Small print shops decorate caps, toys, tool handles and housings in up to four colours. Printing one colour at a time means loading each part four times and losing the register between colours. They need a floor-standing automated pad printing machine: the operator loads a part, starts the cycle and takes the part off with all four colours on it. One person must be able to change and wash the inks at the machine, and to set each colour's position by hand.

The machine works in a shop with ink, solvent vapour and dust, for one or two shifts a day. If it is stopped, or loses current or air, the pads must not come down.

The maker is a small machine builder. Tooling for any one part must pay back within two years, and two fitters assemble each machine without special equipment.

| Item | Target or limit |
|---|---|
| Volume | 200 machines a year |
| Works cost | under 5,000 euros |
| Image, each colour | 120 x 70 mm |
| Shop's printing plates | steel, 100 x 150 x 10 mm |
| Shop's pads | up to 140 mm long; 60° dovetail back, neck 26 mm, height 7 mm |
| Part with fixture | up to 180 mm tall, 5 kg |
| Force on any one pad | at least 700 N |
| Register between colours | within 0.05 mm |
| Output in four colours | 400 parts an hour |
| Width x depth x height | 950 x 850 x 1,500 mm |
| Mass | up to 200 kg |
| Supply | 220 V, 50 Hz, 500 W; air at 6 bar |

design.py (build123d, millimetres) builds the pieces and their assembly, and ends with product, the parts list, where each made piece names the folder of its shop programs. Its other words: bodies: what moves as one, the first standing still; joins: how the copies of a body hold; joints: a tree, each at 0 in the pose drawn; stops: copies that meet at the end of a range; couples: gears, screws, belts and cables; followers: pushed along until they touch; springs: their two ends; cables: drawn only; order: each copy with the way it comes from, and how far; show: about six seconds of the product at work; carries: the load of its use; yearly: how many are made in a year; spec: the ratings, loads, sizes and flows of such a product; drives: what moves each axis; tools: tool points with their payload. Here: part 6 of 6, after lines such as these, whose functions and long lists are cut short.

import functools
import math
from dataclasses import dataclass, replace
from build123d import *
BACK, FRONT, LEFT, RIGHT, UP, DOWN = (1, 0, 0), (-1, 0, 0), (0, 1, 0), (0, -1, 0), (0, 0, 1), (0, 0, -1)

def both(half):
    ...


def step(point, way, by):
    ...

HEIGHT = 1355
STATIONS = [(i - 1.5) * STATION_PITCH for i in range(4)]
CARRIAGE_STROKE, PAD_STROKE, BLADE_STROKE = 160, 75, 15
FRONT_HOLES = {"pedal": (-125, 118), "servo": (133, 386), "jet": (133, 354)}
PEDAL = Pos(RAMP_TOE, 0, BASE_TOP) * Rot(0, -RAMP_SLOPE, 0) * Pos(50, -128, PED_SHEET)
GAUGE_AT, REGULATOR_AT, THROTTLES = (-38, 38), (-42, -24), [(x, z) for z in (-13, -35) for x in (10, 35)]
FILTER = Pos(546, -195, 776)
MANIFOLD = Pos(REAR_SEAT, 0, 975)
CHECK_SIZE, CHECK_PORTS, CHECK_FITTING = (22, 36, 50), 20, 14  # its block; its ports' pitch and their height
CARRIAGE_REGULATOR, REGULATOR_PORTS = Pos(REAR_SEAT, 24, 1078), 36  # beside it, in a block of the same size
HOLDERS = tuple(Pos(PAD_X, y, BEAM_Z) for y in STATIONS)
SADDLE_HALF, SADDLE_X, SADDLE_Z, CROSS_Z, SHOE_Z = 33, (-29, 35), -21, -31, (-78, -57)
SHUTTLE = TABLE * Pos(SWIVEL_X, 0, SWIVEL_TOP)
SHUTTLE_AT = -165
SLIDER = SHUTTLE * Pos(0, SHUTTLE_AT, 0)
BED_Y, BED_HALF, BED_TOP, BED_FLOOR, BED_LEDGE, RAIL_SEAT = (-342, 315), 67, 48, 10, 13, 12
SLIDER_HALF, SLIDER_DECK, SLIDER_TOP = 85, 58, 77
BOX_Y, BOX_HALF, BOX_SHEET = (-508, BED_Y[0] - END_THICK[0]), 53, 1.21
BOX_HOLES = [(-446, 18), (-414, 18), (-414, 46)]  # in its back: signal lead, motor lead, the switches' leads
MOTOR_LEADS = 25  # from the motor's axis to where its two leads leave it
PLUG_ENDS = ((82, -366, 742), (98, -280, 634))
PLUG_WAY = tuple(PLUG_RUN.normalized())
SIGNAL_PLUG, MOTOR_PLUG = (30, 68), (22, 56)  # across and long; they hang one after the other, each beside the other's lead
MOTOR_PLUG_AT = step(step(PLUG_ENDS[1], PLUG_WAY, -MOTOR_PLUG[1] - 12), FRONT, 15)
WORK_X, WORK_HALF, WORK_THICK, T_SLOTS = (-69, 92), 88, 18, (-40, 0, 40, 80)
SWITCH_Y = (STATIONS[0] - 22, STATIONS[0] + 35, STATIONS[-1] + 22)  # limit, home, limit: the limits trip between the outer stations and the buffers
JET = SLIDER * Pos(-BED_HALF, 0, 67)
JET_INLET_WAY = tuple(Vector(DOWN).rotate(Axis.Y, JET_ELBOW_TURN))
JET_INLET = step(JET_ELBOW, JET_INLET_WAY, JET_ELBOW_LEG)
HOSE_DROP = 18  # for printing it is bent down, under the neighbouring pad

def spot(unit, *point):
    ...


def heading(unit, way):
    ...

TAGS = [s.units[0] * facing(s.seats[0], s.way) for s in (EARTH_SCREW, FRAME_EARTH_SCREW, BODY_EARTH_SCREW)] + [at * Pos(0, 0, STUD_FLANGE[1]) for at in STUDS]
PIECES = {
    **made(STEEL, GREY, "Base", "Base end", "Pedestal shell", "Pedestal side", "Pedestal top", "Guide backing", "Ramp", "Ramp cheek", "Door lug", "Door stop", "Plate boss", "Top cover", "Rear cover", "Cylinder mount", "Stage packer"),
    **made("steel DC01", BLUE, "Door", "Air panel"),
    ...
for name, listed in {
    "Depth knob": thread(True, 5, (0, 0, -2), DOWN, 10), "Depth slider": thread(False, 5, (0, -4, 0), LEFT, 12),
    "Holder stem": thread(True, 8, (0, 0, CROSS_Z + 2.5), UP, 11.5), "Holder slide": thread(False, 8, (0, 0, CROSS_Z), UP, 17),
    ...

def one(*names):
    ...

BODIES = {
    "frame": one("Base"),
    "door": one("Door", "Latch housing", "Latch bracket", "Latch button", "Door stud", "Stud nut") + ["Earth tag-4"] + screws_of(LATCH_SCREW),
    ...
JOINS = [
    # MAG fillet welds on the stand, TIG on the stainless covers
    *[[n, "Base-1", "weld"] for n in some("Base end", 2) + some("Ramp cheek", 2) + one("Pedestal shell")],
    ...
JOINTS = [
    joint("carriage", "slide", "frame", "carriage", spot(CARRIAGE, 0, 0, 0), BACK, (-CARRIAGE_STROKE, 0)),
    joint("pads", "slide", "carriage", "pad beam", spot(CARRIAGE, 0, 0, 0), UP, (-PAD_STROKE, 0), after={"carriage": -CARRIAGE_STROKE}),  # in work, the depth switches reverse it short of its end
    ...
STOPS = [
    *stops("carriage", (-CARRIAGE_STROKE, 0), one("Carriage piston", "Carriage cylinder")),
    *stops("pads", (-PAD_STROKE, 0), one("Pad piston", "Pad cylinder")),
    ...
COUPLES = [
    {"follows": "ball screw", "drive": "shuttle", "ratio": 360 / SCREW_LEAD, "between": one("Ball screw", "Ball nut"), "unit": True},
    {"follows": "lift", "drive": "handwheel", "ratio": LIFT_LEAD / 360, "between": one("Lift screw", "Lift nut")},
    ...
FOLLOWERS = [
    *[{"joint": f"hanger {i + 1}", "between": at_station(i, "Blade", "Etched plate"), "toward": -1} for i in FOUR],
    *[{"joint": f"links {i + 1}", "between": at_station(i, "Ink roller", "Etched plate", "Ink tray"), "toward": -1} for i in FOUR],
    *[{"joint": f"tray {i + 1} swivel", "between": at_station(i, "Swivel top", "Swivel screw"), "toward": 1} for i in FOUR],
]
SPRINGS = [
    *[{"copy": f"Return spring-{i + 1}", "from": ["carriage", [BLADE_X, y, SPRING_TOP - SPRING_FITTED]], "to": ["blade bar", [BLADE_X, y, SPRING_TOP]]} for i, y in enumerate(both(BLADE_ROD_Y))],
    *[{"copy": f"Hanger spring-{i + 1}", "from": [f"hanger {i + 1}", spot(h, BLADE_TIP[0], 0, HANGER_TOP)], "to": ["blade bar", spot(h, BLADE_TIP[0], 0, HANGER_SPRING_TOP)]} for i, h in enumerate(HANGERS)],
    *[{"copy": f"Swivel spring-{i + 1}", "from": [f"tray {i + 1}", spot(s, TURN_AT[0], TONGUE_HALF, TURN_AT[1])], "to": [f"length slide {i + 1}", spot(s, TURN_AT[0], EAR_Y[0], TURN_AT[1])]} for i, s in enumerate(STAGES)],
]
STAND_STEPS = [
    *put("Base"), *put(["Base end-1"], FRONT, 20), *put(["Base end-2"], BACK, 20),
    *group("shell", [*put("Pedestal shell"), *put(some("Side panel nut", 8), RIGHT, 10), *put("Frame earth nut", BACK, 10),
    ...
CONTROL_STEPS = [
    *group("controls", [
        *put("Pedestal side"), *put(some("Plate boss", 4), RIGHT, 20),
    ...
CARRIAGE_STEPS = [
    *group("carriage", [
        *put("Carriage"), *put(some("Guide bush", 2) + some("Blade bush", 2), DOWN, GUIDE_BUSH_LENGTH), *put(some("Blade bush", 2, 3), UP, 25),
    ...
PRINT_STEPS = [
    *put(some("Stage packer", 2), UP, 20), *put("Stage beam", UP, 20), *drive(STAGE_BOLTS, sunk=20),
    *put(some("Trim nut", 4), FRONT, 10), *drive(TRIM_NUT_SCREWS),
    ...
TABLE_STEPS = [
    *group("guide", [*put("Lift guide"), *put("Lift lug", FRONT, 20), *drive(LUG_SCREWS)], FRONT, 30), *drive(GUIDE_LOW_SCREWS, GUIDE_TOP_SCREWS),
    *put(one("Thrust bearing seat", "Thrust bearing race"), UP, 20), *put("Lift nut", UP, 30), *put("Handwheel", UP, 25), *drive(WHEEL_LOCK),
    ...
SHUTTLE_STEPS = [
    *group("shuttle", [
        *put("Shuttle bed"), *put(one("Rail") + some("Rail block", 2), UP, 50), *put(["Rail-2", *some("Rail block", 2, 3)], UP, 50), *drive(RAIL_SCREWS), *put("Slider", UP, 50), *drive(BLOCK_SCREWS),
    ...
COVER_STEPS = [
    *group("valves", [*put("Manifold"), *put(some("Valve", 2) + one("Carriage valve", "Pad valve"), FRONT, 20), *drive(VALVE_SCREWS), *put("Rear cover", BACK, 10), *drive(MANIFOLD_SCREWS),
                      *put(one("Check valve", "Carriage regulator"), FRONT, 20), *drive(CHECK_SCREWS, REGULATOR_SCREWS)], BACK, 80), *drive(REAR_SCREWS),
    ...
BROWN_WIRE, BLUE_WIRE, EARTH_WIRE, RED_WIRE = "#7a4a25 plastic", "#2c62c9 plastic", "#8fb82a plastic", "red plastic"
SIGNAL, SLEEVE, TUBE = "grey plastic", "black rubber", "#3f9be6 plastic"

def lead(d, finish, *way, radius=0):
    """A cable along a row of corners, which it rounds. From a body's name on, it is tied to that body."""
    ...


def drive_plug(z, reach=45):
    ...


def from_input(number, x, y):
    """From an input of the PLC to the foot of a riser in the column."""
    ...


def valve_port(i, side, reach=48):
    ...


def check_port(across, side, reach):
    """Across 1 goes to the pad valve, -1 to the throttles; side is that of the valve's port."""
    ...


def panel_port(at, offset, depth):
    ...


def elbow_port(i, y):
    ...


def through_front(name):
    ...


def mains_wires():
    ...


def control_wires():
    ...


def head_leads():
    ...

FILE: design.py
def air_tubes():
    outlet, supply = spot(FILTER, -62, 0, -20), spot(MANIFOLD, -12.5, -24, -46)
    tubes = [lead(8, SLEEVE, outlet, step(outlet, FRONT, 34), (outlet[0] - 34, supply[1], outlet[2]), (630, supply[1], outlet[2]), (665, supply[1], 845), (supply[0], supply[1], 890), supply)]
    for side, (carriage, pads) in ((1, THROTTLES[:2]), (-1, THROTTLES[2:])):
        tubes += [lead(6, TUBE, *valve_port(0, side), *panel_port(carriage, -5.5, 20)),
                  lead(6, TUBE, *valve_port(1, side, 52 - 10 * side), *check_port(1, side, 82 - 10 * side)[::-1]),
                  lead(6, TUBE, *check_port(-1, side, 34 - 6 * side), *panel_port(pads, -5.5, 20))]
    low, high = [spot(CARRIAGE_REGULATOR, -CHECK_SIZE[0] - CHECK_FITTING, 0, z) for z in both(REGULATOR_PORTS / 2)]
    front_end, rear_end = elbow_port(4, 56), elbow_port(5, 52)
    tubes += [lead(6, TUBE, *panel_port(THROTTLES[0], 5.5, 20)[::-1], (556, -40, 900), (556, 56, 900), (556, 56, front_end[0][2]), *front_end),
              lead(6, TUBE, *panel_port(THROTTLES[2], 5.5, 20)[::-1], (564, -40, 910), (564, 64, 910), (564, 64, low[2]), step(low, FRONT, 40), low),
              lead(6, TUBE, high, step(high, FRONT, 26), (620, 52, 1130), (620, 52, rear_end[0][2]), *rear_end)]
    # four tubes follow the carriage in a loop behind it
    feeds = [panel_port(THROTTLES[1], 5.5, 20)[::-1], panel_port(THROTTLES[3], 5.5, 20)[::-1], valve_port(2, -1), panel_port(REGULATOR_AT, 5, 44)[::-1]]
    for k, (feed, y, z) in enumerate(zip(feeds, (72, 62, 64, 76), (1290, 0, 1275, 0))):
        corner, port = elbow_port(k, y)
        rise = [(corner[0], y, z)] if z else []
        tubes.append(lead(6, TUBE, *feed, (548 + 8 * k, y, 1010 + 8 * k), (600 + 8 * k, y, 1090), (668, y, 1130), "carriage", (668, y, z or port[2]), *rise, corner, port))
    tubes += [lead(6, TUBE, *valve_port(2, 1), (556, -20, 1010), *panel_port(REGULATOR_AT, -5, 44)),
              lead(4, TUBE, *panel_port(REGULATOR_AT, 0, 44)[::-1], *panel_port(GAUGE_AT, 0, 30))]
    jet = spot(JET, *JET_INLET)
    return tubes + [lead(6, TUBE, *valve_port(3, -1), (588, 24, 620), (520, 10, 400), (380, 30, FRONT_HOLES["jet"][1]), through_front("jet"), (200, *FRONT_HOLES["jet"]), (205, 59, 367), (150, 8, 358), (125, -41, 352), (92, -104, 410),
                         (18, -170, 560), "slider", (-52, -216, 710), (-55, -208, 795), step(jet, JET_INLET_WAY, 14), jet, radius=200)]


def into_box(i, end=MOTOR_LEADS):
    """Through a gland in the motor box's back."""
    return [spot(SHUTTLE, x, *BOX_HOLES[i]) for x in (BOX_HALF + 48, BOX_HALF + 24, end)]


def outside_leads():
    pedal, sleeve = spot(PEDAL, 127, 0, 10), step(PLUG_ENDS[1], PLUG_WAY, 20)
    motor = ["motor plug", step(MOTOR_PLUG_AT, PLUG_WAY, MOTOR_PLUG[1]), MOTOR_PLUG_AT, "shuttle bed", step(step(PLUG_ENDS[0], PLUG_WAY, 34), FRONT, 20), (66, -380, 752), (122, -362, 783), (213, -408, 778)]
    box_tag = spot(TAGS[4], 0, 0, 0.5)
    switches = [spot(SHUTTLE, BED_HALF + 3.5, y, 36) for y in SWITCH_Y]
    return [
        lead(6, SLEEVE, *from_input(0, 300, 40), (300, 40, 300), (340, -60, FRONT_HOLES["pedal"][1]), through_front("pedal"), (222, *FRONT_HOLES["pedal"]), step(pedal, heading(PEDAL, BACK), 14), pedal),
        lead(17, SLEEVE, *drive_plug(-2, 110)[::-1], (400, -98, 300), (328, -20, FRONT_HOLES["servo"][1]), *[(x, *FRONT_HOLES["servo"]) for x in (328, 276, 234, 182)],
             "shuttle bed", (160, -35, 418), (135, -131, 480), (114, -215, 552), step(sleeve, PLUG_WAY, 20), sleeve, radius=200),
        lead(7, SLEEVE, "shuttle bed", sleeve, "shuttle plug", step(PLUG_ENDS[0], PLUG_WAY, SIGNAL_PLUG[1]), PLUG_ENDS[0], "shuttle bed", step(PLUG_ENDS[0], PLUG_WAY, -24), (118, -410, 785), (213, -436, 780), *into_box(0)),
        lead(7, SLEEVE, "shuttle bed", sleeve, step(step(MOTOR_PLUG_AT, PLUG_WAY, MOTOR_PLUG[1] + 10), BACK, 2), *motor, *into_box(1)),
        lead(3, EARTH_WIRE, *motor, (213, -414, 812), (196, -436, 836), step(box_tag, (0.4, 0, -0.9), 5), radius=31.5),  # in one sleeve with the motor's lead
        *[lead(3, SLEEVE, "shuttle bed", p, step(p, DOWN, 16 + 4 * i), (p[0], -345, p[2] - 16 - 4 * i), (213, -385, 845), *into_box(2, BOX_HALF - 12)) for i, p in enumerate(switches)]]


CABLES = mains_wires() + control_wires() + head_leads() + air_tubes() + outside_leads()

WIPE = [{"move": {"blades": -BLADE_STROKE}, "seconds": 0.2}, {"move": {"carriage": 0}, "seconds": 0.6}, {"move": {"blades": 0}, "seconds": 0.2}]
SHOW = [
    {"move": {"carriage": -CARRIAGE_STROKE, "jet hose": HOSE_DROP}, "seconds": 0.6},
    *WIPE,
    {"move": {"pads": -45, "shuttle": STATIONS[0] - SHUTTLE_AT}, "seconds": 0.3},
    {"move": {"pads": 0}, "seconds": 0.3},
    {"move": {"carriage": -CARRIAGE_STROKE}, "seconds": 0.6},
    *[s for y in STATIONS for s in ({"move": {"shuttle": y - SHUTTLE_AT}, "seconds": 0.3}, {"move": {"pads": -40}, "seconds": 0.2}, {"move": {"pads": 0}, "seconds": 0.2})][1:],
    {"move": {"shuttle": 0}, "seconds": 0.8},
    *WIPE,
]

product = {
    "name": "Four-colour pad printer with servo shuttle",
    "yearly": 200,
    "pieces": PIECES,
    "bodies": BODIES,
    "joins": JOINS,
    "joints": JOINTS,
    "stops": STOPS,
    "couples": COUPLES,
    "followers": FOLLOWERS,
    "springs": SPRINGS,
    "drives": [  # carriage and pads: the weaker stroke at 6 bar, rated at 70% of it
        {"joint": "carriage", "by": one("Carriage cylinder", "Carriage piston"), "rated": 290, "peak": 415, "speed": 300},
        {"joint": "pads", "by": one("Pad cylinder", "Pad piston"), "rated": 740, "peak": 1057, "speed": 300},
        {"joint": "blades", "by": one("Blade cylinder", "Blade piston"), "rated": 240, "peak": 320, "speed": 100},  # 3 bar, 4 at most
        {"joint": "shuttle", "by": one("Servo motor", "Servo rotor"), "rated": 720, "peak": 2150, "speed": 500},
    ],
    "tools": [{"on": "Work plate-1", "at": spot(SLIDER, 20, 0, SLIDER_TOP + WORK_THICK), "payload_kg": 5}, {"on": "Pad shoe-2", "at": spot(HOLDERS[1], 0, 0, SHOE_Z[0]), "payload_kg": 1}],
    "cables": CABLES,
    "order": STAND_STEPS + CARRIAGE_STEPS + TABLE_STEPS + PRINT_STEPS + SHUTTLE_STEPS + CONTROL_STEPS + COVER_STEPS,
    "show": SHOW,
    "carries": [{"on": one("Work plate"), "newtons": 1230}],  # the pads' full force and the fixture
    "spec": {"size": [740, 890, HEIGHT], "grams": 180000, "volts": 220, "watts": 500},
}
